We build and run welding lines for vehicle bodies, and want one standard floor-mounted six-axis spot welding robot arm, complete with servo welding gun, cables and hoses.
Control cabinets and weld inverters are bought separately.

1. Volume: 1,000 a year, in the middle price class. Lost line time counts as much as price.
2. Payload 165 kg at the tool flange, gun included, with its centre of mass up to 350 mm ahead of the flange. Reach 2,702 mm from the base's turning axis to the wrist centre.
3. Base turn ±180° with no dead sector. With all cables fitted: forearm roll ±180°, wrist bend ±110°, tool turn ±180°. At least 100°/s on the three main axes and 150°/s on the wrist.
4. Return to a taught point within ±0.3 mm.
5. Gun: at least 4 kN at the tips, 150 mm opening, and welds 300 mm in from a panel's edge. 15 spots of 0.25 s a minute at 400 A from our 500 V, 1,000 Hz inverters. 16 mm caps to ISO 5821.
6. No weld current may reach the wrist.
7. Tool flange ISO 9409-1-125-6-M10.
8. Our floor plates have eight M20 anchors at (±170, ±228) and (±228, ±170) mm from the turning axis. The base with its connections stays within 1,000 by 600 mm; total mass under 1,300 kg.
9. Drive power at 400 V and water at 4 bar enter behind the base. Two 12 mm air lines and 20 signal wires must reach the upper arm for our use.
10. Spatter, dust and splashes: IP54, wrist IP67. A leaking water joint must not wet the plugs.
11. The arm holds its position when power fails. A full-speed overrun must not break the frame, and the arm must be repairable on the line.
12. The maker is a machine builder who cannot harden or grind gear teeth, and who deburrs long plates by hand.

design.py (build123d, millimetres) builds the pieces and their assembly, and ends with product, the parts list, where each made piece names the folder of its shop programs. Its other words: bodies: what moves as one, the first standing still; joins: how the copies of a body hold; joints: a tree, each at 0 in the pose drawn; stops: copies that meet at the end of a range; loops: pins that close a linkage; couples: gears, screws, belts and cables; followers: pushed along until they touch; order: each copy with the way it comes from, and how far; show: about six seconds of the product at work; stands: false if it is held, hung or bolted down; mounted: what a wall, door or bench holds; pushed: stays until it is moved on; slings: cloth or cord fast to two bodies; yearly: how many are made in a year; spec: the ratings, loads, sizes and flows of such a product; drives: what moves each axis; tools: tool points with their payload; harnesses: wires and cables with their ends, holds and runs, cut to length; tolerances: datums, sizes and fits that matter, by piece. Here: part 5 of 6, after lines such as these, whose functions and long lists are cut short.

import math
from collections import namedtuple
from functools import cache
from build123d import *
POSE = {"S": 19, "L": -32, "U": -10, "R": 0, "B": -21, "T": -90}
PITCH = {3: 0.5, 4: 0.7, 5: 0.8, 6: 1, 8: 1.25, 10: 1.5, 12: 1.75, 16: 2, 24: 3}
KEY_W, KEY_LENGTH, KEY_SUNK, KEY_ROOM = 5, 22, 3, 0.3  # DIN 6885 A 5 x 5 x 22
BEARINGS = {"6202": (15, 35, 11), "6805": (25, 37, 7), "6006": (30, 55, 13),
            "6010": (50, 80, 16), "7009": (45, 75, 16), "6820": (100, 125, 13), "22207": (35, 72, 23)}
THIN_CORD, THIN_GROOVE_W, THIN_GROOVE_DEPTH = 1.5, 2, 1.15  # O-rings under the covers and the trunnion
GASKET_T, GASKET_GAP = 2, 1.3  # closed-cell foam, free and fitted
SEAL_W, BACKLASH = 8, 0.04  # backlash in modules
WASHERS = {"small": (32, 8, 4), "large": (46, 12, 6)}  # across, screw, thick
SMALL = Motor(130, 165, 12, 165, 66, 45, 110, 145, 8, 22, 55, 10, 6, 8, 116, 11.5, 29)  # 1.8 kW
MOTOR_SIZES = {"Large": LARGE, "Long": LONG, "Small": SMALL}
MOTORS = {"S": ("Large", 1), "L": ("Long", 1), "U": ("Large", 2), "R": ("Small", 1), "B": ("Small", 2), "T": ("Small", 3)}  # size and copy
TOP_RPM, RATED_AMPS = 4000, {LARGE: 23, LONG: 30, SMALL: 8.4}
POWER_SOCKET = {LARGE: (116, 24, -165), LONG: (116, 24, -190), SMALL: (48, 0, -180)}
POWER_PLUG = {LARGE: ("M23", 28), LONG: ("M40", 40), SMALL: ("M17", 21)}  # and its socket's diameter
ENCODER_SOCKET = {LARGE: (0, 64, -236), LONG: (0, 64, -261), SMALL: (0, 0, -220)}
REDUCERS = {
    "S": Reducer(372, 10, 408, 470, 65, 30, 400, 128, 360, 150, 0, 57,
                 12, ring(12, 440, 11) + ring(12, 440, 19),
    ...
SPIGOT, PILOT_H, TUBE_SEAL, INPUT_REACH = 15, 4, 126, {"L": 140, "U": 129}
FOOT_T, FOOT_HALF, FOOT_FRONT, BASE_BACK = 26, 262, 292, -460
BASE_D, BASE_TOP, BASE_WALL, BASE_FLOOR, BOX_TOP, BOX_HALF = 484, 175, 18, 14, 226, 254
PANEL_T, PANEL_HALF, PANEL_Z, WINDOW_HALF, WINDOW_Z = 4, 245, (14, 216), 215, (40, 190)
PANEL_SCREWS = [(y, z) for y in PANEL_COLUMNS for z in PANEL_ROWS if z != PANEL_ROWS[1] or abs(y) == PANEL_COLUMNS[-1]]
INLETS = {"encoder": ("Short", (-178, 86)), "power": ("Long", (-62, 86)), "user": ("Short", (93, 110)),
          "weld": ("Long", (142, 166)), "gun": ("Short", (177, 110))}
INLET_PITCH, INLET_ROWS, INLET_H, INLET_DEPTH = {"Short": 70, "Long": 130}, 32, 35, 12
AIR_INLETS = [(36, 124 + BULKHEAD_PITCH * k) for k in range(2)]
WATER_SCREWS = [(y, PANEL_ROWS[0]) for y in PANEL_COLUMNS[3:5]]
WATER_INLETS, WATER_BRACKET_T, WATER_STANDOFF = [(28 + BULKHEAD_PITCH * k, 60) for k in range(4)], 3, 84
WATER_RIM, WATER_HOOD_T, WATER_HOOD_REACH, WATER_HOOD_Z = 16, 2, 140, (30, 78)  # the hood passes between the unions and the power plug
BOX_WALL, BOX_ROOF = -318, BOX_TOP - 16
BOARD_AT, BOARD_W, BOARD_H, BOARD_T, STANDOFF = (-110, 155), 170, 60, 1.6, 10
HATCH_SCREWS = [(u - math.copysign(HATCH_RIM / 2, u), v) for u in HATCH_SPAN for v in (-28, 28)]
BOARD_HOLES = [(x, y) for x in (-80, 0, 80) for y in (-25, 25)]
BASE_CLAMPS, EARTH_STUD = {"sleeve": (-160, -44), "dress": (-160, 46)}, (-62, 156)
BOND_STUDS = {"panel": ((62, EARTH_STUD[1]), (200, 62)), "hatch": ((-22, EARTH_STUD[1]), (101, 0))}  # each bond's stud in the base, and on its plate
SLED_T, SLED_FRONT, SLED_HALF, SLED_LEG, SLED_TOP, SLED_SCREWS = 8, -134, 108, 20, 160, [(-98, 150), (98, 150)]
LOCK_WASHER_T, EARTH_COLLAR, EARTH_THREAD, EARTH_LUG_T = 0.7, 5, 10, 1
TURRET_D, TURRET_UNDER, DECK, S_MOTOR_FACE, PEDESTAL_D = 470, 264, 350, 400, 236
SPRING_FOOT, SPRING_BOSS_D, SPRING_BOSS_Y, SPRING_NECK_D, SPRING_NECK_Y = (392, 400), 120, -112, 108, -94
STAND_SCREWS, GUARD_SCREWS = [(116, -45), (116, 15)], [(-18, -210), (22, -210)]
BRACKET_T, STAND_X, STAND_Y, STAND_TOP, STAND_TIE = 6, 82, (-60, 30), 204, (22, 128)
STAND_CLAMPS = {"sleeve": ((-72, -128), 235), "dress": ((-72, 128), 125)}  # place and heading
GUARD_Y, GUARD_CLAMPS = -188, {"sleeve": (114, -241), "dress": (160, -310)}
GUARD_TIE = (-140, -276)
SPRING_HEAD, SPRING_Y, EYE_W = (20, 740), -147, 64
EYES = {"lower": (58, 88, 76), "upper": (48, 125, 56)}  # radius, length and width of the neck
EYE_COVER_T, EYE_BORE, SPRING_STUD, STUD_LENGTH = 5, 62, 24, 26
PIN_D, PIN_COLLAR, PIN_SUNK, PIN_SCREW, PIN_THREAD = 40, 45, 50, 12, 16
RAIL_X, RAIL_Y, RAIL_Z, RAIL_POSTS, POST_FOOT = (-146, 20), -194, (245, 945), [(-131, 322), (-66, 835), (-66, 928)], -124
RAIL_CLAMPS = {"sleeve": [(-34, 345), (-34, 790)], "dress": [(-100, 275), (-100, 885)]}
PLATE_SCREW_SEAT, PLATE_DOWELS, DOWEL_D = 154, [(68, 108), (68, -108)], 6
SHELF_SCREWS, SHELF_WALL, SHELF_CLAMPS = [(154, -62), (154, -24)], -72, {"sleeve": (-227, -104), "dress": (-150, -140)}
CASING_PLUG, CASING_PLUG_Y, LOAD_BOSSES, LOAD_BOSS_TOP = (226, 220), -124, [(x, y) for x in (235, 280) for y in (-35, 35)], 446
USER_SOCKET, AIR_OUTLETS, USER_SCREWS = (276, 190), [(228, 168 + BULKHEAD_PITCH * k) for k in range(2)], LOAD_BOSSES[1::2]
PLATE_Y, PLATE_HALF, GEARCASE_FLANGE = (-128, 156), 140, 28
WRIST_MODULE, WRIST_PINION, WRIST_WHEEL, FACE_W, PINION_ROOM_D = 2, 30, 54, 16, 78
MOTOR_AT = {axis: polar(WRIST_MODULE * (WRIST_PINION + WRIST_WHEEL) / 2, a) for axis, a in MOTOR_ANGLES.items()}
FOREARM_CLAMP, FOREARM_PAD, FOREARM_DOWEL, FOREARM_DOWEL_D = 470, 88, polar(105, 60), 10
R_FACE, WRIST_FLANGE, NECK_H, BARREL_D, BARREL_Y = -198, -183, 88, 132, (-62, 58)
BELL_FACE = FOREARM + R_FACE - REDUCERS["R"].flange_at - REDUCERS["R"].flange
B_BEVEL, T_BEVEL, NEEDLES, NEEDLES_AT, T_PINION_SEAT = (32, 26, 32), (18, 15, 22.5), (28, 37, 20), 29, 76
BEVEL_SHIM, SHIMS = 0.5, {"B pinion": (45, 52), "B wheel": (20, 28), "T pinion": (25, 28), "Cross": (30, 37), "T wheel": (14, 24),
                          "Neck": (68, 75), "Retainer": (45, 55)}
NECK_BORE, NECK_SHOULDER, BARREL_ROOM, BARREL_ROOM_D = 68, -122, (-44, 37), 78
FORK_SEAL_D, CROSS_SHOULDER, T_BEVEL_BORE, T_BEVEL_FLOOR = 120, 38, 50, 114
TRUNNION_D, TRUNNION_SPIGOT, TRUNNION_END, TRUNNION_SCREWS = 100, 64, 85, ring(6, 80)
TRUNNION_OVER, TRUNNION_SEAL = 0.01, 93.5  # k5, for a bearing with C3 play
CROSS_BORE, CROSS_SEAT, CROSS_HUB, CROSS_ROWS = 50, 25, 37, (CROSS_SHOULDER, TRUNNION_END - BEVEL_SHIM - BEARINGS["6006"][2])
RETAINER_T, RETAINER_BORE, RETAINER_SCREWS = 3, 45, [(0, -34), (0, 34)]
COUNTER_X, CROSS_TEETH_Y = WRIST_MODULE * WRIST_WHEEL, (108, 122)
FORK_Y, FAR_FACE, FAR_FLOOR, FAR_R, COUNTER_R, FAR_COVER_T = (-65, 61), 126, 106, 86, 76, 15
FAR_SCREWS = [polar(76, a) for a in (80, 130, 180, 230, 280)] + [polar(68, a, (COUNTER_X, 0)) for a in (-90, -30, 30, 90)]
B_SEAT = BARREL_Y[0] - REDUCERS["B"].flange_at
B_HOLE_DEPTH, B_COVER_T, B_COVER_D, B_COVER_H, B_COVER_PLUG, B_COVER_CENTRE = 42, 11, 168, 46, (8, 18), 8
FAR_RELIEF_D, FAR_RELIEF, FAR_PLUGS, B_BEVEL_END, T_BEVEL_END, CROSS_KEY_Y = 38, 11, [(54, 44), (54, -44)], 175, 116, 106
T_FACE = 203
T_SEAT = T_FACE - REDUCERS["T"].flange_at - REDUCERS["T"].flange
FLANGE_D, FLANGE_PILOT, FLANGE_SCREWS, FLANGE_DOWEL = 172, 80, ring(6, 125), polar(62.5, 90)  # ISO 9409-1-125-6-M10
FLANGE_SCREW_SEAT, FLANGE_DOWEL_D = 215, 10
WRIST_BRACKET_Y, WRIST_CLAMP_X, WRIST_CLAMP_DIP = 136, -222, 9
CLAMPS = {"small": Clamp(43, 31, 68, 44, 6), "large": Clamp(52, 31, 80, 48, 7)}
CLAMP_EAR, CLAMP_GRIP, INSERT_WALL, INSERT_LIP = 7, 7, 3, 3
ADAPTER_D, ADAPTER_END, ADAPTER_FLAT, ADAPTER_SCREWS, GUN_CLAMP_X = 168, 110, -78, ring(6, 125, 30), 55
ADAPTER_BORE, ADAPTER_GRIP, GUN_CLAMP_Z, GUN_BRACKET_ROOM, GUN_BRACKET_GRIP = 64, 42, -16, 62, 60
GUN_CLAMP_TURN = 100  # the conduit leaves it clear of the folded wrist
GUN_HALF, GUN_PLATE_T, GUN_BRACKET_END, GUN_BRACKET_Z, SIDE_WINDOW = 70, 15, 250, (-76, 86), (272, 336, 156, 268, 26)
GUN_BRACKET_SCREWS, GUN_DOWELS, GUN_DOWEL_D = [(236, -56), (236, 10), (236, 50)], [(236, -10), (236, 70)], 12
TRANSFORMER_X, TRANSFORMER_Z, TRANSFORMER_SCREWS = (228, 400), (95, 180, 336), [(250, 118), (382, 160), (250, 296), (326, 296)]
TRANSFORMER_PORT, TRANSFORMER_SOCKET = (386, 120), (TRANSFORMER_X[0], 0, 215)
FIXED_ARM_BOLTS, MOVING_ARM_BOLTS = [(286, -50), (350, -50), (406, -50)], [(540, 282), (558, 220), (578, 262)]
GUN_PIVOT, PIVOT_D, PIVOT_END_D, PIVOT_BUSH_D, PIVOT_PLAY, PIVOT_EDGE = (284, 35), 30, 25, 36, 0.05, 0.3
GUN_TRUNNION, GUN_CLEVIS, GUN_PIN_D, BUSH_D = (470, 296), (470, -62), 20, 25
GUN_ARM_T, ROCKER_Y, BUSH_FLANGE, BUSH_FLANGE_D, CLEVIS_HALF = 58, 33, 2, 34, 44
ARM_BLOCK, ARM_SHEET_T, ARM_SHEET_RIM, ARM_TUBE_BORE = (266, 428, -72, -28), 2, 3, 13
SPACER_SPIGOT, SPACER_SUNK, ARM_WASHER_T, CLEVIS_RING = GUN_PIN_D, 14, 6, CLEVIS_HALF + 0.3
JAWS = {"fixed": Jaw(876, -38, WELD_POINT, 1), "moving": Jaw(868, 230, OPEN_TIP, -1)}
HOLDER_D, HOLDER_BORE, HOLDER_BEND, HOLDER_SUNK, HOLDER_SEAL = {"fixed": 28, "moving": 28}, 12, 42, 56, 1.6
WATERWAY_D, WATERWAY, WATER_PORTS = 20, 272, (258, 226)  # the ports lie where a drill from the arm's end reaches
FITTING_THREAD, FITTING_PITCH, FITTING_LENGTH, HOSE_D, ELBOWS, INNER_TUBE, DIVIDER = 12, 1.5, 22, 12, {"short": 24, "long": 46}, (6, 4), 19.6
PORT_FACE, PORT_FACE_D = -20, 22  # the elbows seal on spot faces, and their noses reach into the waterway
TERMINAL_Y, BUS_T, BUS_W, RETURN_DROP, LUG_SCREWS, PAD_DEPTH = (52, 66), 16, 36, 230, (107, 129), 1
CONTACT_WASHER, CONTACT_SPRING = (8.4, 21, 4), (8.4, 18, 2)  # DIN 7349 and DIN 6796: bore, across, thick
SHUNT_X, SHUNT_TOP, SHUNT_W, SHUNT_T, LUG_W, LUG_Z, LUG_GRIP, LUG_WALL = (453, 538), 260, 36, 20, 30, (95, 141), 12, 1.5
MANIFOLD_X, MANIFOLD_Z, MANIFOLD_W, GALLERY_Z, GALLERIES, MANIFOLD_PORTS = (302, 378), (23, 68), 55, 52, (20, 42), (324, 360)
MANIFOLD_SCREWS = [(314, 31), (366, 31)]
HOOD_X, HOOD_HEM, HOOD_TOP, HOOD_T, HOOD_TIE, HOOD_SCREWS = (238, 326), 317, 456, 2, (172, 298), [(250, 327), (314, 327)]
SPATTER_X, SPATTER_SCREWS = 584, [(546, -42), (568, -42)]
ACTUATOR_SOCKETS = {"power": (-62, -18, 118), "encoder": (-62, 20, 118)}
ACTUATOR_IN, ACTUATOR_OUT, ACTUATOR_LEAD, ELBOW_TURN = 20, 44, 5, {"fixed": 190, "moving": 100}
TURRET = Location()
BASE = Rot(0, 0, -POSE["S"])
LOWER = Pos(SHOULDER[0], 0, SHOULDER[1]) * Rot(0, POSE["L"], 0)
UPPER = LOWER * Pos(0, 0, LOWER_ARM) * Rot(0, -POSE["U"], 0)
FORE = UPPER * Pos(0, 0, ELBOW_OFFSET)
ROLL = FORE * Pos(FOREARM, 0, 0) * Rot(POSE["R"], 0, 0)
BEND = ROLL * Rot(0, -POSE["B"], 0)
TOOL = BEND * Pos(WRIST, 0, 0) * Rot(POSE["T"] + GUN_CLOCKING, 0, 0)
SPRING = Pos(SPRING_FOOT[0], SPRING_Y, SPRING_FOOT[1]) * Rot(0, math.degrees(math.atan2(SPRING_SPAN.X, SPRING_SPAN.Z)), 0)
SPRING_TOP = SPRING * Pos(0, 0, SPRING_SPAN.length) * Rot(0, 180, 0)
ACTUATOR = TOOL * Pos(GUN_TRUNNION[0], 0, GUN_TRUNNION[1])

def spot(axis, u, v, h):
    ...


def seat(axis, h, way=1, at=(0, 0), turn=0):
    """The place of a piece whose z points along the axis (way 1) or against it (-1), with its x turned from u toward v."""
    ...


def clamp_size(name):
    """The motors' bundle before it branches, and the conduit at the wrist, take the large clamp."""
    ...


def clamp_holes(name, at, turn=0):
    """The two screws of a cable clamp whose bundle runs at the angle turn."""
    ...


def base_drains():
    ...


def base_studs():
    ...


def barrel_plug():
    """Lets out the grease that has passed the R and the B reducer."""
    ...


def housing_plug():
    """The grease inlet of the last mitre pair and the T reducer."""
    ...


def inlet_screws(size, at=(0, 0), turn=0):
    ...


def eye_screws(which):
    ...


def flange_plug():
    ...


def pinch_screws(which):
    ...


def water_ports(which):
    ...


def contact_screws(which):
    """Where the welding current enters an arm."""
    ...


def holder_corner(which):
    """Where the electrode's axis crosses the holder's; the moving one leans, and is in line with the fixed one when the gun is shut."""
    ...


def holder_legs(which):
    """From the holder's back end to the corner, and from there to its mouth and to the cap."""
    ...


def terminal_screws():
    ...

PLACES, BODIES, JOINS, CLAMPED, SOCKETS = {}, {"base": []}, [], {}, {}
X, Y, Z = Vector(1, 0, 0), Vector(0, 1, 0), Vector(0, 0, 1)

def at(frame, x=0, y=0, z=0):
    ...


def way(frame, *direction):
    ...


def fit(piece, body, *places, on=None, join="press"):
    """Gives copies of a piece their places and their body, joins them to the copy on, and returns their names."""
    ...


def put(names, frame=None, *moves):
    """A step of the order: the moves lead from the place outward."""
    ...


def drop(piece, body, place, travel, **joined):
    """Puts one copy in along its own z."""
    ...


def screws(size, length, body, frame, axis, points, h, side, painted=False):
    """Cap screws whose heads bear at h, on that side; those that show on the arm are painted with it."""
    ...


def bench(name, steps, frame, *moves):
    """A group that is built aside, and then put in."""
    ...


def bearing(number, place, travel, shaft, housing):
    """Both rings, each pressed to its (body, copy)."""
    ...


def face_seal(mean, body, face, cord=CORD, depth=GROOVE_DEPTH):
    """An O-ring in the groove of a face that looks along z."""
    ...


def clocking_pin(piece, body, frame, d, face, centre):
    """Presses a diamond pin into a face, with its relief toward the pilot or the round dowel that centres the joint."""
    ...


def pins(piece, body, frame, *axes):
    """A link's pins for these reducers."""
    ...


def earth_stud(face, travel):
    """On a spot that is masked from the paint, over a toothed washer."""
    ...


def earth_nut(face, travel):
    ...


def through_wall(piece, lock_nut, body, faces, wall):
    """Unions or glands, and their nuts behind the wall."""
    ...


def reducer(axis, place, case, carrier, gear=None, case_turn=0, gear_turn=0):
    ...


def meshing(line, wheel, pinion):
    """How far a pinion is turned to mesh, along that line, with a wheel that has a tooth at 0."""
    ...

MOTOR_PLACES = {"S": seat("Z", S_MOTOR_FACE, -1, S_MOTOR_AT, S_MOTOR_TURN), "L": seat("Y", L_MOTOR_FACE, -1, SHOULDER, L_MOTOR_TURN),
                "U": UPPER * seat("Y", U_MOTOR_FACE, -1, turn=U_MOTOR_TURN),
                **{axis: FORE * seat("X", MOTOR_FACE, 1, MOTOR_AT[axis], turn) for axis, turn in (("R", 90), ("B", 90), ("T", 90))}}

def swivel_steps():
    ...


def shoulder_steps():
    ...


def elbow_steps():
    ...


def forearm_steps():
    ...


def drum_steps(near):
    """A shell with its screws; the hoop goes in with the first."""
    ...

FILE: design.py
def wrist_steps():
    r, b, t = (REDUCERS[axis] for axis in "RBT")
    back = ROLL * seat("X", 0, -1)
    counter_turn = meshing(0, WRIST_WHEEL, WRIST_WHEEL) + POSE["B"]
    cross = {"T cross": ROLL * seat("Y", 0), "T counter": BEND * seat("Y", 0, 1, (COUNTER_X, 0), counter_turn)}
    b_wheel, t_wheel, neck = ROLL * seat("Y", 0, -1), BEND * seat("X", COUNTER_X, turn=counter_turn), 2 * BEARINGS["7009"][2] - NECK_SHOULDER

    def cross_bearings(body, copy, frame, housing):
        row = lambda y: bearing("6006", frame * seat("Y", y), 120, (body, copy), housing)
        return [drop("Cross shim", body, frame * seat("Y", CROSS_SHOULDER - BEVEL_SHIM), 120), row(CROSS_ROWS[0]),
                drop("Cross spacer", body, frame * seat("Y", CROSS_ROWS[0] + BEARINGS["6006"][2]), 120), row(CROSS_ROWS[1]),
                drop("Retainer shim", housing[0], frame * seat("Y", TRUNNION_END - BEVEL_SHIM), 60),
                put(fit("Bearing retainer", housing[0], frame * Pos(0, TRUNNION_END)), frame, Y * 60),
                screws(5, 12, housing[0], frame, "Y", RETAINER_SCREWS, TRUNNION_END + RETAINER_T, 1)]

    def cross_wheel(body, copy):
        shaft, top = cross[body], CROSS_TEETH_Y[1]
        key = shaft * Plane((CROSS_SEAT / 2 - KEY_SUNK, 0, CROSS_KEY_Y), Z, Y).location
        return [put(fit("Key", body, key, on=copy), shaft, X * 5, Z * 50), drop("Cross wheel", body, shaft * Pos(0, 0, CROSS_TEETH_Y[0]), 60),
                drop("Small end washer", body, shaft * Pos(0, 0, top), 20), screws(8, 20, body, shaft, "Z", [(0, 0)], top + WASHERS["small"][2], 1)]

    b_pinion, cover = ("B shaft", "B bevel pinion-1"), BEND * seat("Y", B_SEAT - b.flange, -1)
    return [
        *bench("R reducer", reducer("R", ROLL * seat("X", R_FACE), "upper arm", "wrist base", "R shaft"), ROLL, X * 260),
        screws(8, 35, "upper arm", FORE, "X", r.case_holes, BELL_FACE + r.flange, 1, painted=True),
        *bench("wrist base", [
            put(fit("B bevel pinion", "B shaft", back)),
            bearing("6805", back * Pos(0, 0, T_PINION_SEAT), -80, ("T shaft", "T bevel pinion-1"), b_pinion),
            drop("T pinion shim", "T shaft", back * Pos(0, 0, T_PINION_SEAT - BEVEL_SHIM), -80),
            drop("Needle bearing", "B shaft", back * Pos(0, 0, NEEDLES_AT), -40, on=b_pinion[1]),
            drop("T bevel pinion", "T shaft", back, -120), drop("B pinion shim", "B shaft", back * Pos(0, 0, -NECK_SHOULDER - BEVEL_SHIM), 70),
            put(fit("Wrist base", "wrist base", ROLL), ROLL, X * 220), *pins("Wrist base", "wrist base", ROLL, "R"),
            drop("Flush plug", "wrist base", ROLL * barrel_plug(), 30),
            *(bearing("7009", back * Pos(0, 0, k * BEARINGS["7009"][2] - NECK_SHOULDER), 100, b_pinion, ("wrist base", "Wrist base-1")) for k in (0, 1)),
            drop("Lock nut", "B shaft", back * Pos(0, 0, neck), 70), drop("Neck shim", "wrist base", back * Pos(0, 0, neck), 70),
            drop("Neck spacer", "wrist base", back * Pos(0, 0, neck + BEVEL_SHIM), 70)], ROLL, X * 160),
        screws(8, 30, "wrist base", ROLL, "X", r.out_holes[3:], WRIST_FLANGE, 1, painted=True),
        put(fit("Wrist bracket", "wrist base", ROLL), ROLL, Y * 60),
        screws(8, 35, "wrist base", ROLL, "X", r.out_holes[:3], WRIST_FLANGE + BRACKET_T, 1, painted=True),
        put(fit("Wrist housing", "wrist", BEND), BEND, X * 220),
        *pins("Wrist base", "wrist base", ROLL, "B"), *pins("Wrist housing", "wrist", BEND, "B", "T"),
        drop("Flush plug", "wrist", BEND * housing_plug() * Pos(0, 0, -2.5), 30),
        *bench("B reducer", [
            *reducer("B", ROLL * seat("Y", BARREL_Y[0]), "wrist", "wrist base", "B gear", case_turn=-POSE["B"]),
            drop("B wheel shim", "B gear", b_wheel * Pos(0, 0, -BARREL_Y[0] - PILOT_H - BEVEL_SHIM), -50),
            drop("B bevel wheel", "B gear", b_wheel, -50, on="B reducer input-1")], ROLL, Y * -160),
        screws(10, 110, "wrist base", ROLL, "Y", b.out_holes, BARREL_Y[0] - b.length, -1),
        *bench("trunnion", [
            put(fit("Trunnion", "wrist base", ROLL)), face_seal(TRUNNION_SEAL, "wrist base", ROLL * seat("Y", BARREL_Y[1], -1), THIN_CORD, THIN_GROOVE_DEPTH),
            drop("Cross bevel", "T cross", cross["T cross"], 120),
            *cross_bearings("T cross", "Cross bevel-1", ROLL, ("wrist base", "Trunnion-1"))], ROLL, Y * 140),
        screws(8, 40, "wrist base", ROLL, "Y", TRUNNION_SCREWS, TRUNNION_END, 1),
        drop("Cheek seal", "wrist", BEND * seat("Y", FORK_Y[1] + 1), 90, on="Wrist housing-1"),
        bearing("6820", ROLL * seat("Y", TRUNNION_END - BEARINGS["6820"][2]), 80, ("wrist base", "Trunnion-1"), ("wrist", "Wrist housing-1")),
        # Only now that the far bearing has centred the housing is it screwed to the reducer's case.
        drop("Round cover", "wrist", cover, 50), screws(8, 40, "wrist", cover, "Z", b.case_holes, B_COVER_T, 1, painted=True),
        drop("Grease plug", "wrist", cover * seat("Z", B_COVER_H, 1, B_COVER_PLUG), 30),
        drop("Cross bevel", "T counter", cross["T counter"], 140),
        *cross_bearings("T counter", "Cross bevel-2", BEND * Pos(COUNTER_X), ("wrist", "Wrist housing-1")),
        *cross_wheel("T cross", "Cross bevel-1"), *cross_wheel("T counter", "Cross bevel-2"),
        *bench("gear cover", [put(fit("Gear cover", "wrist", BEND * Pos(0, FAR_FACE))),
                              put(fit("Gear cover seal", "wrist", BEND * Pos(0, FAR_FACE)), BEND, Y * -20)], BEND, Y * 40),
        screws(6, 25, "wrist", BEND, "Y", FAR_SCREWS, FAR_FACE + FAR_COVER_T, 1, painted=True),
        *(drop("Grease plug", "wrist", BEND * seat("Y", FAR_FACE + FAR_COVER_T, 1, point), 30) for point in FAR_PLUGS),
        *bench("T reducer", [
            *reducer("T", BEND * seat("X", T_FACE), "wrist", "flange", "T gear", gear_turn=counter_turn),
            drop("T wheel shim", "T gear", t_wheel * Pos(0, 0, T_FACE - t.length - COUNTER_X - BEVEL_SHIM), -50),
            drop("T bevel wheel", "T gear", t_wheel, -50, on="T reducer input-1")], BEND, X * 90),
        screws(8, 25, "wrist", BEND, "X", t.case_holes, T_SEAT + t.flange, 1, painted=True),
        *bench("tool flange", [put(fit("Tool flange", "flange", BEND)), *pins("Tool flange", "flange", BEND, "T"),
                               drop("Flush plug", "flange", BEND * flange_plug(), 30)], BEND, X * 40),
        screws(8, 25, "flange", BEND, "X", t.out_holes, FLANGE_SCREW_SEAT, 1)]


def spring_steps():
    width, pin_end = BEARINGS["22207"][2], SPRING_Y - BEARINGS["22207"][2] / 2
    ends = (("Lower", SPRING, "spring cylinder", "turret", TURRET, SPRING_FOOT), ("Upper", SPRING_TOP, "spring rod", "lower arm", LOWER, SPRING_HEAD))
    before, aside, after = [], [put(fit("Spring cylinder", "spring cylinder", SPRING) + fit("Spring rod", "spring rod", SPRING_TOP))], []
    for number, (which, eye, body, link, frame, point) in enumerate(ends, 1):
        before.append(drop("Spring pin", link, frame * seat("Y", SPRING_BOSS_Y, -1, point), 80, on=f"{link.capitalize()}-1"))
        aside += [drop(f"{which} spring eye", body, eye, -50),
                  bearing("22207", eye * seat("Y", width / 2, -1), 60, (link, f"Spring pin-{number}"), (body, f"{which} spring eye-1")),
                  drop("Eye seal", body, eye * seat("Y", EYE_W / 2 - SEAL_W - 1), 30, on=f"{which} spring eye-1"),
                  drop("Grease nipple", body, eye * seat("Z", -EYES[which.lower()][0], -1), 20)]
        cover = eye * seat("Y", -EYE_W / 2, -1)
        after += [drop("Large end washer", link, frame * seat("Y", pin_end, -1, point), 40),
                  screws(PIN_SCREW, 120, link, frame, "Y", [point], pin_end - WASHERS["large"][2], -1),
                  drop(f"{which} eye cover", body, cover, 40), screws(5, 12, body, cover, "Z", eye_screws(which.lower()), EYE_COVER_T, 1, painted=True)]
    return [*before, *bench("gas spring", aside, TURRET, Y * -90), *after]


def electrode_steps(which, body):
    """Fits an arm with its water pipe, holder, cap and hose elbows."""
    (end, level, _, up), name = JAWS[which], which.capitalize()
    holder = TOOL * Pos(end - HOLDER_SUNK, 0, level) * Rot(90 - 90 * up, 0, 0)
    corner, (_, mouth, cap), adapter = holder * holder_corner(which), holder_legs(which), "Short cap adapter" if which == "fixed" else "Long cap adapter"
    divider = drop("Water divider", body, TOOL * seat("X", end - sum(WATER_PORTS) / 2, 1, (0, level)), 280, on=f"{name} gun arm-1")
    if which == "fixed":  # the holder's smooth bend guides the pipe, and the divider's funnel takes its end
        before, after = [], [{"put": fit("Fixed water pipe", body, holder, on=divider["put"][0]), "in_place": "threaded"}]
    else:
        before = [drop("Moving water pipe", body, holder * seat("X", 0), 280, on=divider["put"][0])]
        after = [drop("Cap water pipe", body, corner, 48, on="Moving holder-1")]
    tip = lambda travel: [drop(adapter, body, corner * Pos(0, 0, mouth), travel, on=f"{name} holder-1"),
                          drop("Electrode cap", body, corner * Pos(0, 0, cap), 20, on=f"{adapter}-1")]
    held, pinch = fit(f"{name} holder", body, holder, on=f"{name} gun arm-1", join="clamp"), screws(6, 55, body, TOOL, "Y", pinch_screws(which), -GUN_ARM_T / 2, -1)
    return [
        divider, *before, drop(f"{name} holder seal", body, holder * seat("X", -HOLDER_SEAL / 2), 130),
        *([put(held, TOOL, X * 100), pinch, *after, *tip(40)] if which == "fixed"
          else [*bench("moving electrode", [put(held), *after, *tip(130)], TOOL, X * 130), pinch]),
        *(drop(f"{kind} hose elbow", body, TOOL * seat("Y", PORT_FACE, -1, port, ELBOW_TURN[which]), 30)
          for kind, port in zip(("Short", "Long"), water_ports(which)))]

def gun_bench_steps():
    """The gun is built lying on its far side plate, and is lined up and tested for leaks and insulation before it goes to the robot."""
    outside, half, rocker, lug_face = GUN_HALF + GUN_PLATE_T, GUN_ARM_T / 2, ROCKER_Y + GUN_PLATE_T, TERMINAL_Y[1] + SHUNT_W

    def laid(piece, body, points, y, side, **joined):
        return put(fit(piece, body, *(TOOL * seat("Y", y, side, point) for point in points), **joined), TOOL, Y * -200)

    def stacked(piece, y):
        return put(fit(piece, "flange", TOOL * Pos(0, y)), TOOL, Y * -200)

    def rocker_plate(side):
        """With its bushes pressed in."""
        plate = fit("Rocker plate", "gun arm", TOOL * Pos(0, ROCKER_Y if side > 0 else -rocker))
        return [put(plate), drop("Insulating bush", "gun arm", TOOL * seat("Y", side * ROCKER_Y, side, GUN_TRUNNION), -40, on=plate[0]),
                drop("Pivot bush", "gun arm", TOOL * seat("Y", side * rocker, -side, GUN_PIVOT), -40, on=plate[0])]

    def row(piece, body, points, y, side):
        return put(fit(piece, body, *(TOOL * seat("Y", side * y, side, point) for point in points)), TOOL, Y * 40 * side)

    def bolts(length, body, points, y):
        return [row("Heavy washer", body, points, y, -1), screws(12, length, body, TOOL, "Y", points, -y - ARM_WASHER_T, -1),
                row("Heavy washer", body, points, y, 1), row("Nut M12", body, points, y + ARM_WASHER_T, 1)]

    def contact(length, body, points, y, side):
        """A joint of the weld secondary."""
        spring = y + CONTACT_WASHER[2]
        return [row("Contact washer", body, points, y, side), row("Conical washer", body, points, spring, side),
                screws(8, length, body, TOOL, "Y", points, side * (spring + CONTACT_SPRING[2]), side)]

    JOINS.append(["Gun pivot-1", "Side plate-2", "press"])
    manifold = TOOL * Pos(0, -outside)
    return [
        put(fit("Side plate", "flange", TOOL * Pos(0, GUN_HALF))), laid("Dowel tube", "flange", FIXED_ARM_BOLTS, 0, 1),
        stacked("Arm block", half + ARM_SHEET_T), stacked("Insulating sheet", half),
        *bench("jaws", [
            *rocker_plate(1), drop("Gun pivot", "flange", TOOL * seat("Y", 0, -1, GUN_PIVOT), 80, on="Side plate-1"),
            put(fit("Actuator body", "actuator", ACTUATOR) + fit("Actuator encoder", "actuator", ACTUATOR)
                + fit("Actuator screw", "gun motor", ACTUATOR) + fit("Actuator rod", "actuator rod", ACTUATOR), TOOL, Y * -60),
            laid("Short spacer", "gun arm", MOVING_ARM_BOLTS, half, 1), put(fit("Moving gun arm", "gun arm", TOOL), TOOL, Y * -100),
            laid("Short spacer", "gun arm", MOVING_ARM_BOLTS, -half, -1),
            *bench("near rocker plate", rocker_plate(-1), TOOL, Y * -80),
            *bolts(130, "gun arm", MOVING_ARM_BOLTS, rocker),
            *bench("fixed gun arm", [
                put(fit("Fixed gun arm", "flange", TOOL)), laid("Insulating sleeve", "flange", FIXED_ARM_BOLTS, 0, 1, on="Fixed gun arm-1"),
                *(drop("Insulating bush", "flange", TOOL * seat("Y", side * half, -side, GUN_CLEVIS), -30, on="Fixed gun arm-1") for side in (1, -1))], TOOL, Z * -100),
            drop("Clevis pin", "actuator rod", TOOL * seat("Y", 0, -1, GUN_CLEVIS), 100, on="Actuator rod-1"),
            *(drop("Circlip 20", "actuator rod", TOOL * seat("Y", side * CLEVIS_RING, -side, GUN_CLEVIS), -30, on="Clevis pin-1", join="snap") for side in (1, -1))], TOOL, Y * -220),
        stacked("Insulating sheet", -half - ARM_SHEET_T), stacked("Arm block", -GUN_HALF),
        put(fit("Transformer", "flange", TOOL), TOOL, X * -60, Z * 300), screws(10, 30, "flange", TOOL, "Y", TRANSFORMER_SCREWS, outside, 1),
        stacked("Side plate", -outside), screws(10, 30, "flange", TOOL, "Y", TRANSFORMER_SCREWS, -outside, -1),
        *bolts(200, "flange", FIXED_ARM_BOLTS, outside),
        *(step for side in (1, -1) for step in (drop("Small end washer", "flange", TOOL * seat("Y", side * outside, side, GUN_PIVOT), 20),
                                                screws(8, 20, "flange", TOOL, "Y", [GUN_PIVOT], side * (outside + WASHERS["small"][2]), side))),
        put(fit("Shunt block", "flange", TOOL * Pos(SHUNT_X[0], 0, -RETURN_DROP) * Rot(0, 0, 180)), TOOL, Y * 60),
        put(fit("Bus bar", "flange", TOOL), TOOL, Y * 60), *contact(35, "flange", terminal_screws(), TERMINAL_Y[1] + BUS_T, 1),
        *contact(120, "flange", contact_screws("fixed"), half, -1),
        put(fit("Spatter guard", "flange", TOOL), TOOL, Y * -160), screws(6, 12, "flange", TOOL, "Y", SPATTER_SCREWS, -half - HOOD_T, -1),
        put(fit("Shunt block", "gun arm", TOOL * Pos(SHUNT_X[1])), TOOL, Y * -60),
        put(fit("Shunt", "flange", TOOL * Pos(0, -TERMINAL_Y[1])) + fit("Shunt lug", "flange", TOOL * Pos(SHUNT_X[0], -TERMINAL_Y[1]), on="Shunt-1", join="crimp")
            + fit("Shunt lug", "gun arm", TOOL * Pos(SHUNT_X[1], -TERMINAL_Y[1]), on="Shunt-1", join="crimp"), TOOL, Y * -60),
        *contact(55, "flange", terminal_screws(), lug_face, -1), *contact(110, "gun arm", contact_screws("moving"), lug_face, -1),
        *electrode_steps("fixed", "flange"), *electrode_steps("moving", "gun arm"),
        *(drop("Short hose elbow", "flange", TOOL * seat("Y", side * GUN_HALF, side, TRANSFORMER_PORT, turn), 50) for side, turn in ((-1, 115), (1, 180))),
        put(fit("Water manifold", "flange", manifold), TOOL, Y * -40), screws(6, 65, "flange", manifold, "Y", MANIFOLD_SCREWS, -MANIFOLD_W, -1),
        *(drop("Hose fitting", "flange", place, 20) for y in GALLERIES
          for place in (manifold * seat("X", MANIFOLD_X[0], -1, (-y, GALLERY_Z), 30), *(manifold * seat("Z", MANIFOLD_Z[1], 1, (x, -y)) for x in MANIFOLD_PORTS))),
        drop("Cable hood", "flange", TOOL, 60), *(screws(6, 12, "flange", TOOL, "Y", HOOD_SCREWS, side * (outside + HOOD_T), side) for side in (1, -1))]


def gun_steps():
    outside = GUN_HALF + GUN_PLATE_T
    return [
        clocking_pin("Tool flange", "flange", TOOL, FLANGE_DOWEL_D, seat("X", 0, 1, FLANGE_DOWEL), seat("X", 0)),
        put(fit("Gun adapter", "flange", TOOL), TOOL, X * 40), screws(10, 60, "flange", TOOL, "X", FLANGE_SCREWS, ADAPTER_GRIP, 1),
        put(fit("Gun bracket", "flange", TOOL), TOOL, X * 40), screws(10, 80, "flange", TOOL, "X", ADAPTER_SCREWS, ADAPTER_END + GUN_BRACKET_GRIP, 1),
        *bench("gun", gun_bench_steps(), TOOL, X * 120),
        *(put(fit("Dowel 12x30", "flange", *(TOOL * seat("Y", side * outside, -side, point) for point in GUN_DOWELS), on="Gun bracket-1"), TOOL, Y * 40 * side)
          for side in (1, -1)),
        *(screws(10, 30, "flange", TOOL, "Y", GUN_BRACKET_SCREWS, side * outside, side) for side in (1, -1))]


def clamp_step(name, piece, *places, travel=50):
    _, body, place, *_ = CLAMPED[name].values()
    return put(fit(piece, body, *places), place, Z * travel)


def saddle(name, kind, body, face):
    """The lower half of a cable clamp; the bundle runs along the x of the face that it stands on."""
    place = face * Pos(0, 0, CLAMPS[kind].height)
    CLAMPED[name] = {"kind": kind, "body": body, "place": place}
    return clamp_step(name, f"{kind.capitalize()} saddle", place)


def clamp(name):
    """Closes a cable clamp round its rubber insert."""
    kind, _, place = CLAMPED[name].values()
    insert = clamp_step(name, f"{kind.capitalize()} insert", place)
    CLAMPED[name]["hold"] = {"by": insert["put"][0], "at": at(place), "along": way(place, X)}
    return [insert, clamp_step(name, f"{kind.capitalize()} clamp", place),
            clamp_step(name, "Screw M6x45", *(place * Pos(*hole, CLAMP_GRIP) for hole in clamp_holes(kind, (0, 0))), travel=75)]


def socket_steps(name, size, body, place):
    step = drop(f"{size} socket", body, place, 40)
    SOCKETS[name] = (step["put"][0], place)
    return [step, screws(4, 8, body, place, "Z", inlet_screws(size), 4, 1)]


def dress_steps():
    t, user, panel = BRACKET_T, UPPER * Pos(0, 0, LOAD_BOSS_TOP), BASE * Pos(BASE_BACK)
    hatch, squeezed = panel * Pos(-PANEL_T - GASKET_GAP, *BOARD_AT), Pos((GASKET_GAP - GASKET_T) / 2)
    board, water = hatch * seat("X", STANDOFF), panel * Pos(-PANEL_T)
    panel_stud, hatch_stud = (plate * seat("X", 0, 1, stud) for plate, (_, stud) in zip((panel, hatch), BOND_STUDS.values()))
    faces = {
        **{f"stand {kind}": ("turret", seat("Z", DECK + STAND_TOP, 1, *row)) for kind, row in STAND_CLAMPS.items()},
        **{f"guard {kind}": ("turret", seat("Z", DECK + t, 1, point)) for kind, point in GUARD_CLAMPS.items()},
        **{f"{level} rail {kind}": ("lower arm", LOWER * seat("Y", RAIL_Y - t, -1, point, 90))
           for kind, row in RAIL_CLAMPS.items() for level, point in zip(("low", "high"), row)},
        "elbow sleeve": ("upper arm", FORE * seat("X", SHELF_WALL, 1, SHELF_CLAMPS["sleeve"], 90)),
        "elbow dress": ("upper arm", FORE * seat("Z", -PLATE_HALF, 1, SHELF_CLAMPS["dress"], 90)),
        "casing dress": ("upper arm", FORE * seat("Y", PLATE_Y[1], 1, (PLATE_SCREW_SEAT, 0))),
        "forearm dress": ("upper arm", FORE * seat("Y", FOREARM_PAD, 1, (FOREARM_CLAMP, 0))),
        "wrist dress": ("wrist base", ROLL * seat("Y", WRIST_BRACKET_Y, 1, (WRIST_CLAMP_X, 0), -WRIST_CLAMP_DIP)),
        "gun dress": ("flange", TOOL * seat("Y", ADAPTER_FLAT, -1, (GUN_CLAMP_X, GUN_CLAMP_Z), GUN_CLAMP_TURN))}
    return [
        put(fit("Cable guard", "turret", Pos(0, 0, DECK)), TURRET, Y * -80), screws(8, 16, "turret", TURRET, "Z", GUARD_SCREWS, DECK + t, 1),
        put(fit("Rail post", "lower arm", *(LOWER * seat("Y", POST_FOOT, -1, post) for post in RAIL_POSTS)), LOWER, Y * -100),
        put(fit("Harness rail", "lower arm", LOWER), LOWER, Y * -60), screws(10, 90, "lower arm", LOWER, "Y", RAIL_POSTS, RAIL_Y - t, -1),
        *bench("user outlets", [
            put(fit("User bracket", "upper arm", user)), *socket_steps("outlet", "Short", "upper arm", user * seat("Z", t, 1, USER_SOCKET, 90)),
            *through_wall("Bulkhead fitting", "Bulkhead nut", "upper arm", [user * Pos(*point, t) for point in AIR_OUTLETS], t)], user, Z * 60),
        screws(8, 16, "upper arm", user, "Z", USER_SCREWS, t, 1),
        *(saddle(name, clamp_size(name), body, face) for name, (body, face) in faces.items()),
        *bench("clamp sled", [
            put(fit("Clamp sled", "base", BASE)),
            *(saddle(f"base {kind}", clamp_size(f"base {kind}"), "base", BASE * seat("Z", BASE_FLOOR + SLED_T, 1, point)) for kind, point in BASE_CLAMPS.items()),
            *(step for kind in BASE_CLAMPS for step in clamp(f"base {kind}"))], BASE, X * -100, Z * 28, X * -260),
        screws(6, 16, "base", BASE, "X", SLED_SCREWS, BOX_WALL - SLED_T, -1),
        *(earth_nut(BASE * seat("X", BOX_WALL, -1, stud), 180) for stud in base_studs()),
        *(step for name in faces for step in clamp(name)), *(drop("Drain plug", "base", BASE * place, 30) for place in base_drains()),
        *drum_steps(False),
        *bench("connector panel", [
            put(fit("Connector panel", "base", panel)), put(fit("Panel gasket", "base", panel * Pos(-GASKET_GAP) * squeezed), panel, X * 40),
            *earth_stud(panel_stud, 40), earth_nut(panel_stud, 40),
            *through_wall("Bulkhead fitting", "Bulkhead nut", "base", [panel * seat("X", -PANEL_T, -1, point, 30) for point in AIR_INLETS], PANEL_T),
            *through_wall("Hose gland", "Gland nut", "base", [panel * seat("X", -PANEL_T, -1, point) for point in WATER_INLETS], PANEL_T),
            *(step for name, (size, point) in INLETS.items() for step in socket_steps(name, size, "base", panel * seat("X", -PANEL_T, -1, point)))], panel, X * -80),
        screws(6, 16, "base", panel, "X", [point for point in PANEL_SCREWS if point not in WATER_SCREWS], -PANEL_T, -1),
        *bench("water unions", [
            put(fit("Water bracket", "base", water)),
            *through_wall("Bulkhead fitting", "Bulkhead nut", "base", [water * seat("X", -WATER_STANDOFF, -1, point) for point in WATER_INLETS], WATER_BRACKET_T),
            put(fit("Water hood", "base", water), water, Z * 100)], water, X * -60),
        screws(6, 16, "base", water, "X", WATER_SCREWS, -WATER_BRACKET_T - WATER_HOOD_T, -1),
        *bench("battery hatch", [
            put(fit("Battery hatch", "base", hatch)), put(fit("Hatch gasket", "base", hatch * squeezed), hatch, X * 20),
            *earth_stud(hatch_stud, 40), earth_nut(hatch_stud, 40),
            put(fit("Standoff", "base", *(hatch * seat("X", 0, 1, point) for point in BOARD_HOLES)), hatch, X * 20),
            drop("Encoder board", "base", board, 30), screws(3, 6, "base", board, "Z", BOARD_HOLES, BOARD_T, 1)], hatch, X * -80),
        screws(4, 10, "base", hatch, "X", HATCH_SCREWS, -PANEL_T, -1)]


ORDER = [*swivel_steps(), *shoulder_steps(), *elbow_steps(), *forearm_steps(), *wrist_steps(), *spring_steps(), *gun_steps(), *dress_steps()]
LAST_SADDLE = f"Large saddle-{PLACES['Large saddle'].index(CLAMPED['gun dress']['place']) + 1}"


# ================================================================ Wiring
# The controller, with seven servo amplifiers, the brake outputs and the two-channel stop circuit that cuts the drives and
# lets the brakes fall in, stands in a cabinet of its own, and so does the weld inverter. Their cables end at the base's panel.
#   Rail                     Source            Current                       Way
#   400 V three-phase PWM    amplifiers S U    23 A rated, 63 A peak, each   power inlet, 4 x 4 + 2 x 0.75, M23 at the motor
#   400 V three-phase PWM    amplifier L       30 A rated, 64 A peak         power inlet, 4 x 6 + 2 x 0.75, M40 at the motor
#   400 V three-phase PWM    amplifiers R B T  8.4 A rated, 20 A peak, each  power inlet, 4 x 1.5 + 2 x 0.75, M17 at the motor
#   400 V three-phase PWM    gun amplifier     8.4 A rated, 20 A peak        gun inlet, 4 x 1.5 + 2 x 0.75, M17 at the actuator
#   24 V brakes              brake outputs     1 A each, L 2.5 A             the pair in each motor's cable
#   5 V encoders             controller        0.75 A, fused at 2 A          encoder inlet, board J1; J2 to J7, M12 at each encoder
#   3.6 V encoder backup     cell on the board 0.2 mA                        a pair in each encoder's cable
#   5 V gun encoder          controller        0.13 A                        gun inlet, M12 at the actuator
#   24 V thermostat loop     inverter's input  0.02 A                        gun inlet, 3 x 0.5, the transformer's plug
#   500 V 1000 Hz weld       weld inverter     106 A thermal, 400 A welding  weld inlet, 2 x 35 + 16 earth, the transformer's plug; 200 A contacts
#   24 V user lines and bus  the user's supply 1 A                           user inlet, 19 x 0.34 and 4 x 0.5, the socket on the casing
# The weld's 106 A are all that the transformer takes without end: 7% of the time at 400 A, or 17 spots of 0.25 s a minute.
# The base is earthed from the power inlet; the panel and the hatch are each bonded to it by a wire between studs of their own.
# Each encoder's screen (FG) is earthed through the board's standoffs, and goes on through the inlet; the motors' screens end on their plugs' shells.
# The welding secondary is insulated from the gun's frame, and earthed only through the transformer's resistor.
# At S three loose bundles twist over 0.7 m, of which 0.5 rise along the axis; all torsion cables and the weld wires are of the 360 degrees a metre class.
# The leads in the base are long enough to hold the panel 100 off, and to lay the hatch down with its board plugged in; the water hoses slide in their glands.
# Air: two hoses end on the casing. Water: one pair of hoses cools the transformer, and one pair feeds the manifold for both electrodes.
def encoder_nets(axis):
    return ["+5V", "GND", "BAT", "GND", f"{axis}_DATA+", f"{axis}_DATA-", "FG"]


ENCODER_INLET_NETS = ["5V_IN", "FG", *(name for axis in "SLURBT" for name in encoder_nets(axis)[4:6]), "FG", "GND"]
SLEEVE, CONDUIT = "grey sleeve", "conduit 40"


def led(frame, *points):
    return [at(frame, *point) for point in points]


def plug(on, by, frame, point, out, **more):
    return {"on": on, "by": by, "at": at(frame, *point), "out": way(frame, out), **more}


def fork(frame, point, *along):
    return {"at": at(frame, *point), "along": way(frame, *along)}


def inlet(name, pins, **more):
    """The back of a bulkhead socket: the outlet is on the upper arm, the others are on the base."""
    copy, place = SOCKETS[name]
    return plug("User bracket-1" if name == "outlet" else "Connector panel-1", f"heavy-duty {pins}", place, (0, 0, -INLET_DEPTH), -Z,
                drawn=copy, row=way(place, X), fitted_in_place=True, keyed="coding pins", **more)


def fitting(piece, number):
    place, on = PLACES[piece][number - 1], f"{piece}-{number}"
    if piece.endswith("elbow"):
        return plug(on, "fitting", place, (FITTING_LENGTH, 0, ELBOWS[piece.split()[0].lower()]), X)
    side = -1 if piece == "Bulkhead fitting" else 1
    return plug(on, "fitting", place, (0, 0, side * FITTING_LENGTH), Z * side)


def ring_lug(number, out):
    stud = PLACES["Earth stud"][number - 1]
    return {"on": f"Earth stud-{number}", "by": "ring M6", "at": at(stud, z=EARTH_COLLAR), "out": way(BASE, out), "row": way(stud, Z)}


def cable(kind, d, start, end, first_pin, cores, last_pin=1):
    """Its cores (net, colour, amps) take pins in a row at both ends."""
    return {"kind": kind, "d": d, "from": start, "to": end,
            "cores": [[net, str(first_pin + k), str(last_pin + k), colour, amps] for k, (net, colour, amps) in enumerate(cores)]}


def motor_cable(axis, start, first_pin):
    section, d, amps = (6, 14, 20) if axis == "L" else (4, 12.5, 16) if axis in "SU" else (1.5, 9.5, 6.5)  # the mean over a welding cycle
    return cable(f"6x{section} screened torsion robot cable", d, start, f"{axis} power", first_pin,
                 [(f"{axis}_U", "red", amps), (f"{axis}_V", "white", amps), (f"{axis}_W", "black", amps), ("PE", "green-yellow", 0),
                  *((f"{axis}_BRAKE{sign}", f"{colour} 0.75 mm2", 2.5 if axis == "L" else 1) for sign, colour in (("+", "brown"), ("-", "blue")))])


def encoder_cable(axis, start, first_pin=1):
    return cable("7x0.25 screened torsion robot cable, twisted pairs and drain wire", 6, start, f"{axis} encoder", first_pin,
                 zip(encoder_nets(axis), ("red", "black", "orange", "grey", "blue", "white", "green"), (0.13, 0.13, 0.01, 0.01, 0.02, 0.02, 0)))


def hose(colour, start, end):
    return {"kind": f"{colour} PU hose", "d": HOSE_D, "from": start, "to": end}


def clamps(kind):
    return {name: row["hold"] for name, row in CLAMPED.items() if name.endswith(kind)}


def motor_harness():
    ends = {"power inlet": inlet("power", 37, amps=40), "encoder inlet": inlet("encoder", 16, amps=10), "board": {"board": "Encoder board-1", "ref": "J1"},
            "earth": ring_lug(1, -Z), "user inlet": inlet("user", 24, amps=10), "user outlet": inlet("outlet", 24, amps=10),
            **{f"air {side} {k}": fitting("Bulkhead fitting", first + k) for side, first in (("inlet", 2), ("outlet", 0)) for k in (1, 2)}}
    cables = [cable("16x0.25 screened cable, twisted pairs and drain wires", 8, "encoder inlet", "board", 1,
                    [(net, colour, 0.8 if net in ("5V_IN", "GND") else 0.02)
                     for net, colour in zip(ENCODER_INLET_NETS, ["red", "green", *["blue", "white"] * 6, "green", "black"])]),
              cable("19x0.34 torsion robot cable, twisted pairs", 12.5, "user inlet", "user outlet", 1, [(f"USER_{k + 1}", "white", 0.1) for k in range(19)]),
              cable("4x0.5 screened torsion robot cable, twisted pairs", 7.5, "user inlet", "user outlet", 20,
                    [("BUS_24V", "red", 1), ("BUS_0V", "black", 1), ("BUS_H", "white", 0.05), ("BUS_L", "blue", 0.05)], 20),
              *(hose("black", f"air inlet {k}", f"air outlet {k}") for k in (1, 2))]
    for k, (axis, (size, number)) in enumerate(MOTORS.items()):
        m, out = MOTOR_SIZES[size], -Z if size == "Small" else Y
        ends[f"{axis} power"] = plug(f"{size} motor stator-{number}", f"{POWER_PLUG[m][0]} 6", MOTOR_PLACES[axis], POWER_SOCKET[m], out, keyed="by length and label")
        ends[f"{axis} encoder"] = plug(f"{size} motor encoder-{number}", "M12 8", MOTOR_PLACES[axis], ENCODER_SOCKET[m], out, keyed="by length and label")
        ends[f"{axis} board"] = {"board": "Encoder board-1", "ref": f"J{k + 2}", "keyed": "by label"}
        cables += [motor_cable(axis, "power inlet", 6 * k + 1), encoder_cable(axis, f"{axis} board")]
    return {
        "name": "Motors", "after": LAST_SADDLE, "ends": ends, "cables": cables, "wires": [["PE", "power inlet.37", "earth.1", "6 mm2 flex 600 V green-yellow"]],
        "holds": {**clamps("sleeve"), "base fork": fork(BASE, (-215, -44, 53), X), "hatch fork": fork(BASE, (-378, -200, 112), -Z),
                  "tube fork": fork(BASE, (-105, -43, 63), 1, 0, 0.45),
                  "stand tie": {"tie": "Cable stand-1", **fork(TURRET, (*STAND_TIE, DECK + STAND_TOP + 13), Y)},
                  "turret fork": fork(TURRET, (STAND_TIE[0], 170, 572), Y), "elbow fork": fork(FORE, (-100, -205, -15), -1, 0.5, 0.4),
                  "casing fork": fork(FORE, (90, 195, 62), X)},
        "runs": [
            {"via": ["power inlet", 350, *led(BASE, (-385, -10, 66), (-335, 48, 55), (-275, 0, 50)), "base fork"], "cover": "ties"},
            ["user inlet", 365, *led(BASE, (-385, 70, 130), (-360, -10, 135), (-310, -55, 90)), "base fork"],
            ["air inlet 1", 290, *led(BASE, (-385, 25, 120), (-340, -15, 105), (-275, -30, 80)), "base fork"],
            ["air inlet 2", 305, *led(BASE, (-385, 30, 160), (-335, 0, 118), (-275, -25, 95)), "base fork"],
            ["base fork", 165, *led(BASE, (-300, -66, 70)), "earth"],
            ["encoder inlet", 320, *led(BASE, (-385, -160, 78), (-345, -120, 125), (-380, -110, 175)), "board"],
            *([f"{axis} board", length, "hatch fork"] for axis, length in zip(MOTORS, (83, 100, 120, 140, 165, 190))),
            {"via": ["hatch fork", 310, *led(BASE, (-385, -175, 42), (-365, -100, 32), (-290, -58, 38)), "base fork"], "cover": "ties"},
            {"via": ["base fork", 55, "base sleeve", 55, "tube fork", 685, [-12, -24, 170], [-12, -24, 360], [-18, -40, 520], "stand sleeve"], "cover": "sleeve"},
            {"via": ["tube fork", 735, [-10, -10, 70], [32, 0, 170], [28, 0, 360], [5, 20, 510], "stand tie", 43, "turret fork"], "cover": "sleeve"},
            ["turret fork", 625, [-50, 255, 600], [-230, 230, 600], [-355, 90, 565], "S power"],
            ["turret fork", 440, [-40, 225, 625], [-200, 190, 645], [-258, 120, 636], "S encoder"],
            ["turret fork", 230, [35, 245, 585], [95, 280, 605], "L power"],
            ["turret fork", 355, [55, 270, 555], [180, 340, 535], "L encoder"],
            {"via": ["stand sleeve", 470, [-125, -205, 535], [-110, -236, 440], [-20, -241, 392], "guard sleeve",
                     750, [255, -240, 450], [280, -234, 620], "low rail sleeve", 446, "high rail sleeve", 575, "elbow sleeve", 120, "elbow fork"], "cover": SLEEVE},
            *(["elbow fork", length, *led(FORE, (-205, -120, z / 2), (x, y - 20, z)), f"{axis} {socket}"]
              for (axis, (y, level)), lengths in zip(MOTOR_AT.items(), ((440, 440), (350, 300), (310, 285)))
              for (socket, x, z), length in zip((("power", -170, level + POWER_SOCKET[SMALL][0]), ("encoder", -185, level)), lengths)),
            ["elbow fork", 700, *led(FORE, (-205, -100, -20), (-205, 60, -60), (-160, 175, -140), (-50, 232, -125)), "U power"],
            ["elbow fork", 680, *led(FORE, (-215, -100, -30), (-215, 60, -75), (-190, 210, -160), (-125, 295, -190)), "U encoder"],
            {"via": ["elbow fork", 660, *led(FORE, (-195, -100, 15), (-205, 60, 20), (-110, 185, 50)), "casing fork"], "cover": "sleeve"},
            ["casing fork", 235, *led(FORE, (230, 192, 65)), "user outlet"], ["casing fork", 175, "air outlet 1"], ["casing fork", 175, "air outlet 2"]]}


def welding_dress():
    gun_ends = {f"gun {name}": plug("Actuator body-1", by, ACTUATOR, ACTUATOR_SOCKETS[name], -X, fitted_in_place=True) for name, by in (("power", "M17 6"), ("encoder", "M12 8"))}
    water = {"electrodes in": ("turquoise", "Hose fitting", 2), "electrodes out": ("green", "Hose fitting", 5),
             "transformer in": ("turquoise", "Short hose elbow", 3), "transformer out": ("white", "Short hose elbow", 4)}
    return {
        "name": "Welding dress", "after": LAST_SADDLE,
        "ends": {"weld inlet": inlet("weld", 3, amps=200), "gun inlet": inlet("gun", 16, amps=16), **gun_ends,
                 "transformer": plug("Transformer-1", "heavy-duty 6", TOOL, TRANSFORMER_SOCKET, -X, row=way(TOOL, Y), amps=200, fitted_in_place=True),
                 **{f"water {k + 1}": {**fitting("Bulkhead fitting", k + 5), "after": "@water unions"} for k in range(len(water))},
                 **{name: fitting(piece, number) for name, (_, piece, number) in water.items()}},
        "wires": [["WELD_U", "weld inlet.1", "transformer.1", "35 mm2 PTFE flex 600 V black", 106], ["WELD_V", "weld inlet.2", "transformer.2", "35 mm2 PTFE flex 600 V white", 106],
                  ["PE", "weld inlet.3", "transformer.3", "16 mm2 PTFE flex 600 V green-yellow"]],
        "cables": [motor_cable("gun", "gun inlet", 1), encoder_cable("gun", "gun inlet", 7),
                   cable("3x0.5 torsion robot cable", 5.2, "gun inlet", "transformer", 14, [("THERMO+", "brown", 0.02), ("THERMO_COIL", "blue", 0.02), ("THERMO_DIODE", "black", 0.02)], 4),
                   *(hose(colour, f"water {k + 1}", name) for k, (name, (colour, *_)) in enumerate(water.items()))],
        "holds": {**clamps("dress"), "base fork": fork(BASE, (-213, 46, 53), X), "gun fork": fork(TOOL, (120, -108, 160), 0.5, 0.1, 1),
                  **{f"gland {k}": {"by": f"Hose gland-{k}", "after": "@connector panel", **fork(place, (0, 0, 6), Z)} for k, place in enumerate(PLACES["Hose gland"], 1)},
                  "guard tie": {"tie": "Cable guard-1", **fork(TURRET, (*GUARD_TIE, DECK + BRACKET_T + 20), 1, -0.3, 0)},
                  "hood tie": {"tie": "Cable hood-1", **fork(TOOL, (HOOD_TIE[0], 9 - GUN_HALF - GUN_PLATE_T, HOOD_TIE[1]), Z)}},
        "runs": [
            {"via": ["weld inlet", 330, *led(BASE, (-385, 130, 160), (-345, 70, 120), (-280, 50, 95)), "base fork"], "cover": "ties"},
            {"via": ["gun inlet", 335, *led(BASE, (-385, 165, 105), (-345, 80, 90), (-280, 55, 75)), "base fork"], "cover": "ties"},
            *([f"water {k}", 56, f"gland {k}", length, *led(BASE, (-330, 14 + 15 * k, 50)), "base fork"] for k, length in enumerate((270, 270, 280, 300), 1)),
            {"via": ["base fork", 53, "base dress", 720, *led(BASE, (-55, 34, 76)), [-12, 26, 180], [-12, 26, 360], [-18, 42, 520], "stand dress"], "cover": "sleeve"},
            {"via": ["stand dress", 865, [-160, 195, 545], [-290, 150, 460], [-350, 0, 415], [-290, -175, 385], "guard tie", 304, "guard dress",
                     685, [290, -302, 470], [250, -275, 630], "low rail dress", 618, "high rail dress",
                     640, *led(FORE, (-135, -240, -200)), "elbow dress", 570, *led(FORE, (-150, 0, -109), (-105, 130, -85), (10, 187, -20)), "casing dress"], "cover": "ties"},
            {"via": ["casing dress", 332, *led(FORE, (320, 174, 0)), "forearm dress"], "cover": "sleeve"},
            # The slack for R lies under the forearm, in the drum's mouth; where R winds it up, a polyethylene spiral guard takes the rub
            {"via": ["forearm dress", 785, *led(FORE, (570, 94, -60), (635, 22, -112), (695, 0, -115), (770, 48, -106), (840, 115, -65), (910, 160, -12)),
                     "wrist dress"], "cover": "spiral"},
            {"via": ["wrist dress", 1275, *led(TOOL, (-350, 245, -35), (-220, 395, -55), (-25, 335, -190), (115, 25, -205)), "gun dress"], "cover": CONDUIT},
            {"via": ["gun dress", 192, "gun fork"], "cover": SLEEVE},
            {"via": ["gun fork", 205, *led(TOOL, (120, -85, 225), (115, -25, 228)), "transformer"], "cover": SLEEVE},
            {"via": ["gun fork", 160, "hood tie"], "cover": SLEEVE},
            ["hood tie", 285, *led(TOOL, (190, -55, 410)), "gun power"], ["hood tie", 310, *led(TOOL, (205, -30, 400)), "gun encoder"],
            ["gun fork", 320, *led(TOOL, (190, -108, 215), (290, -106, 180)), "electrodes in"],
            ["gun fork", 320, *led(TOOL, (190, -126, 215), (290, -127, 180)), "electrodes out"],
            ["gun fork", 400, *led(TOOL, (175, -97, 245), (265, -94, 250), (345, -94, 185)), "transformer in"],
            ["gun fork", 520, *led(TOOL, (160, -60, 255), (190, 50, 250), (260, 98, 150)), "transformer out"]]}


def bond(name, base_end, plate_end, length, *points):
    return {"name": f"{name} bond", "after": LAST_SADDLE, "ends": {"base": ring_lug(*base_end), "plate": ring_lug(*plate_end)},
            "runs": [["base", length, *led(BASE, *points), "plate"]], "wires": [["PE", "base.1", "plate.1", "6 mm2 flex 600 V green-yellow"]]}


def arm_hoses(name, ports, number, forks, tails, length, *points):
    """An arm's supply and return, tied together from one fork to the other."""
    ends = {**{f"{use} port": fitting("Hose fitting", port) for use, port in zip(("supply", "return"), ports)},
            "supply elbow": fitting("Short hose elbow", number), "return elbow": fitting("Long hose elbow", number)}
    return {"name": name, "after": "Cable hood-1", "ends": ends, "holds": {f"{end} fork": fork(TOOL, *row) for end, row in zip(("port", "elbow"), forks)},
            "runs": [*([end, tail, f"{end.split()[1]} fork"] for end, tail in zip(ends, tails)),
                     {"via": ["port fork", length, *led(TOOL, *points), "elbow fork"], "cover": "white ties"}],
            "cables": [hose("blue", "supply port", "supply elbow"), hose("red", "return port", "return elbow")]}


HARNESSES = [
    motor_harness(), welding_dress(),
    bond("Panel", (2, Y + Z), (4, Z), 300, (-350, 150, 190), (-395, 215, 150), (-420, 212, 90)),
    bond("Hatch", (3, Y + Z), (5, -Z), 240, (-360, 5, 180), (-420, -9, 135)),
    arm_hoses("Fixed arm hoses", (1, 4), 1, [((214, -117, -8), -Z), ((480, -100, -56), 1, 0.4, 0)], (98, 97, 136, 160), 300, (275, -124, -58), (400, -122, -56)),
    arm_hoses("Moving arm hoses", (3, 6), 2, [((358, -120, 220), Z), ((592, -66, 390), 0.25, 0.1, -1)], (136, 135, 146, 151), 510, (370, -116, 380), (475, -92, 490))]


# ================================================================ Parts list
BLUE, BLACK, OLIVE = "#0a6ed8 paint", "black paint", "#6b7d45 paint"
IRON, STEEL, ALLOY, TOUGH_STEEL = "ductile iron", "mild steel S235", "aluminium 6061-T6", "alloy steel 42CrMo4"
MADE = {
    (IRON, BLUE): ["Base", "Turret", "Lower arm", "Casing", "Forearm", "Wrist base", "Wrist housing"],
    (ALLOY, BLUE): ["Motor plate", "Round cover", "Gear cover", "Lower eye cover", "Upper eye cover"],
    ("aluminium 7075-T6", BLUE): ["Lower spring eye", "Upper spring eye"],
    (ALLOY, OLIVE): ["Fixed gun arm", "Moving gun arm"],
    ("structural steel S355", OLIVE): ["Rocker plate"],
    (ALLOY, "#1d3566 paint"): ["Side plate"],
    (ALLOY, "#26292b paint"): ["Gun adapter", "Gun bracket"],
    (ALLOY, "aluminium"): ["Drum ring", "Drum hoop", "Arm block"],
    ("aluminium 5052-H32", "aluminium"): ["Rating plate"],
    ("aluminium 6063-T6", "aluminium"): ["Small saddle", "Small clamp", "Large saddle", "Large clamp"],
    # No machine here grinds or nitrides teeth, so the blanks come tempered to 300 HB and the finishing hob is the last to shape the flanks.
    # These bear 400 MPa at rated torque and 640 at the peak, of the 720 that they last under
    (TOUGH_STEEL, "blackened steel"): ["Centre gear", "S pinion", "R pinion", "B pinion", "T pinion", "R wheel", "B wheel", "T wheel", "Cross wheel"],
    (TOUGH_STEEL, "steel"): ["R shaft", "B shaft", "T shaft", "Spring pin", "Gun pivot", "Stop pin"],
    (TOUGH_STEEL, BLUE): ["Lever pivot"],
    ("steel C45", "steel"): ["Trunnion", "Neck spacer", "Cross spacer"],
    ("wear steel 450 HB", BLUE): ["Stop lever"],
    ("steel C45", "blackened steel"): ["Small end washer", "Large end washer", "Rail post", "Cable tube", "Dowel tube", "Short spacer"],
    ("steel C45", "brass"): ["Tool flange", "Limit dog"],  # zinc, yellow passivated
    (STEEL, BLUE): ["Connector panel", "Battery hatch", "Water bracket", "Water hood", "Crush sleeve"],
    ("foam", "black foam"): ["Panel gasket", "Hatch gasket"],
    (STEEL, BLACK): ["Cable stand", "Cable guard", "Harness rail", "Elbow bracket", "User bracket", "Wrist bracket", "Spatter guard"],
    (STEEL, "zinc steel"): ["Horn plate", "Bearing retainer", "Clamp sled"],
    ("stainless steel 304", "stainless steel"): ["Cable hood"],
    ("copper", "silver"): ["Bus bar", "Shunt block"],
    # The weld's force gives the fixed holder 145 MPa, and a skidding cap the long adapter 110.
    ("copper", "copper"): ["Fixed holder", "Moving holder", "Short cap adapter", "Long cap adapter"],
    ("brass C360", "brass"): ["Water manifold"],
    ("acetal (POM)", "white plastic"): ["Water divider"],
    ("acetal (POM)", "black plastic"): ["Tube liner"],
    ("phenolic laminate", "brown plastic"): ["Insulating bush", "Pivot bush", "Insulating sleeve", "Insulating sheet"],
    ("ABS", "#2a2c2c plastic"): ["Near drum shell", "Far drum shell"],
    ("FR4", "green plastic"): ["Encoder board"]}


def threads(axis, points, size, h0, h1, male=False, pitch=None):
    return [{"male": male, "d": size, "pitch": pitch or PITCH[size], "from": list(spot(axis, *p, h0)), "to": list(spot(axis, *p, h1))} for p in points]


def bought(name, finish="steel", grams=None, *thread_rows, material="steel", **more):
    entry = {"bought": name, "finish": finish, "material": material, "grams": grams, "threads": sum(thread_rows, []), **more}
    return {key: value for key, value in entry.items() if value}

def motor_parts(size, kilowatts, grams, brake="24 V brake"):
    m = MOTOR_SIZES[size]
    name = f"AC servo motor 400 V {kilowatts} kW, {m.rated} N m at {RATED_AMPS[m]} A, wound for {TOP_RPM} rpm, with shaft seal, {brake} and absolute encoder"
    return {f"{size} motor stator": bought(name, BLACK, grams[0]), f"{size} motor brake": bought(name, "steel", grams[2]),
            f"{size} motor rotor": bought(name, "steel", grams[1], threads("Z", [(0, 0)], m.end_screw, m.reach, m.reach - 2.5 * m.end_screw)),
            f"{size} motor encoder": bought(name, "black plastic", grams[3])}
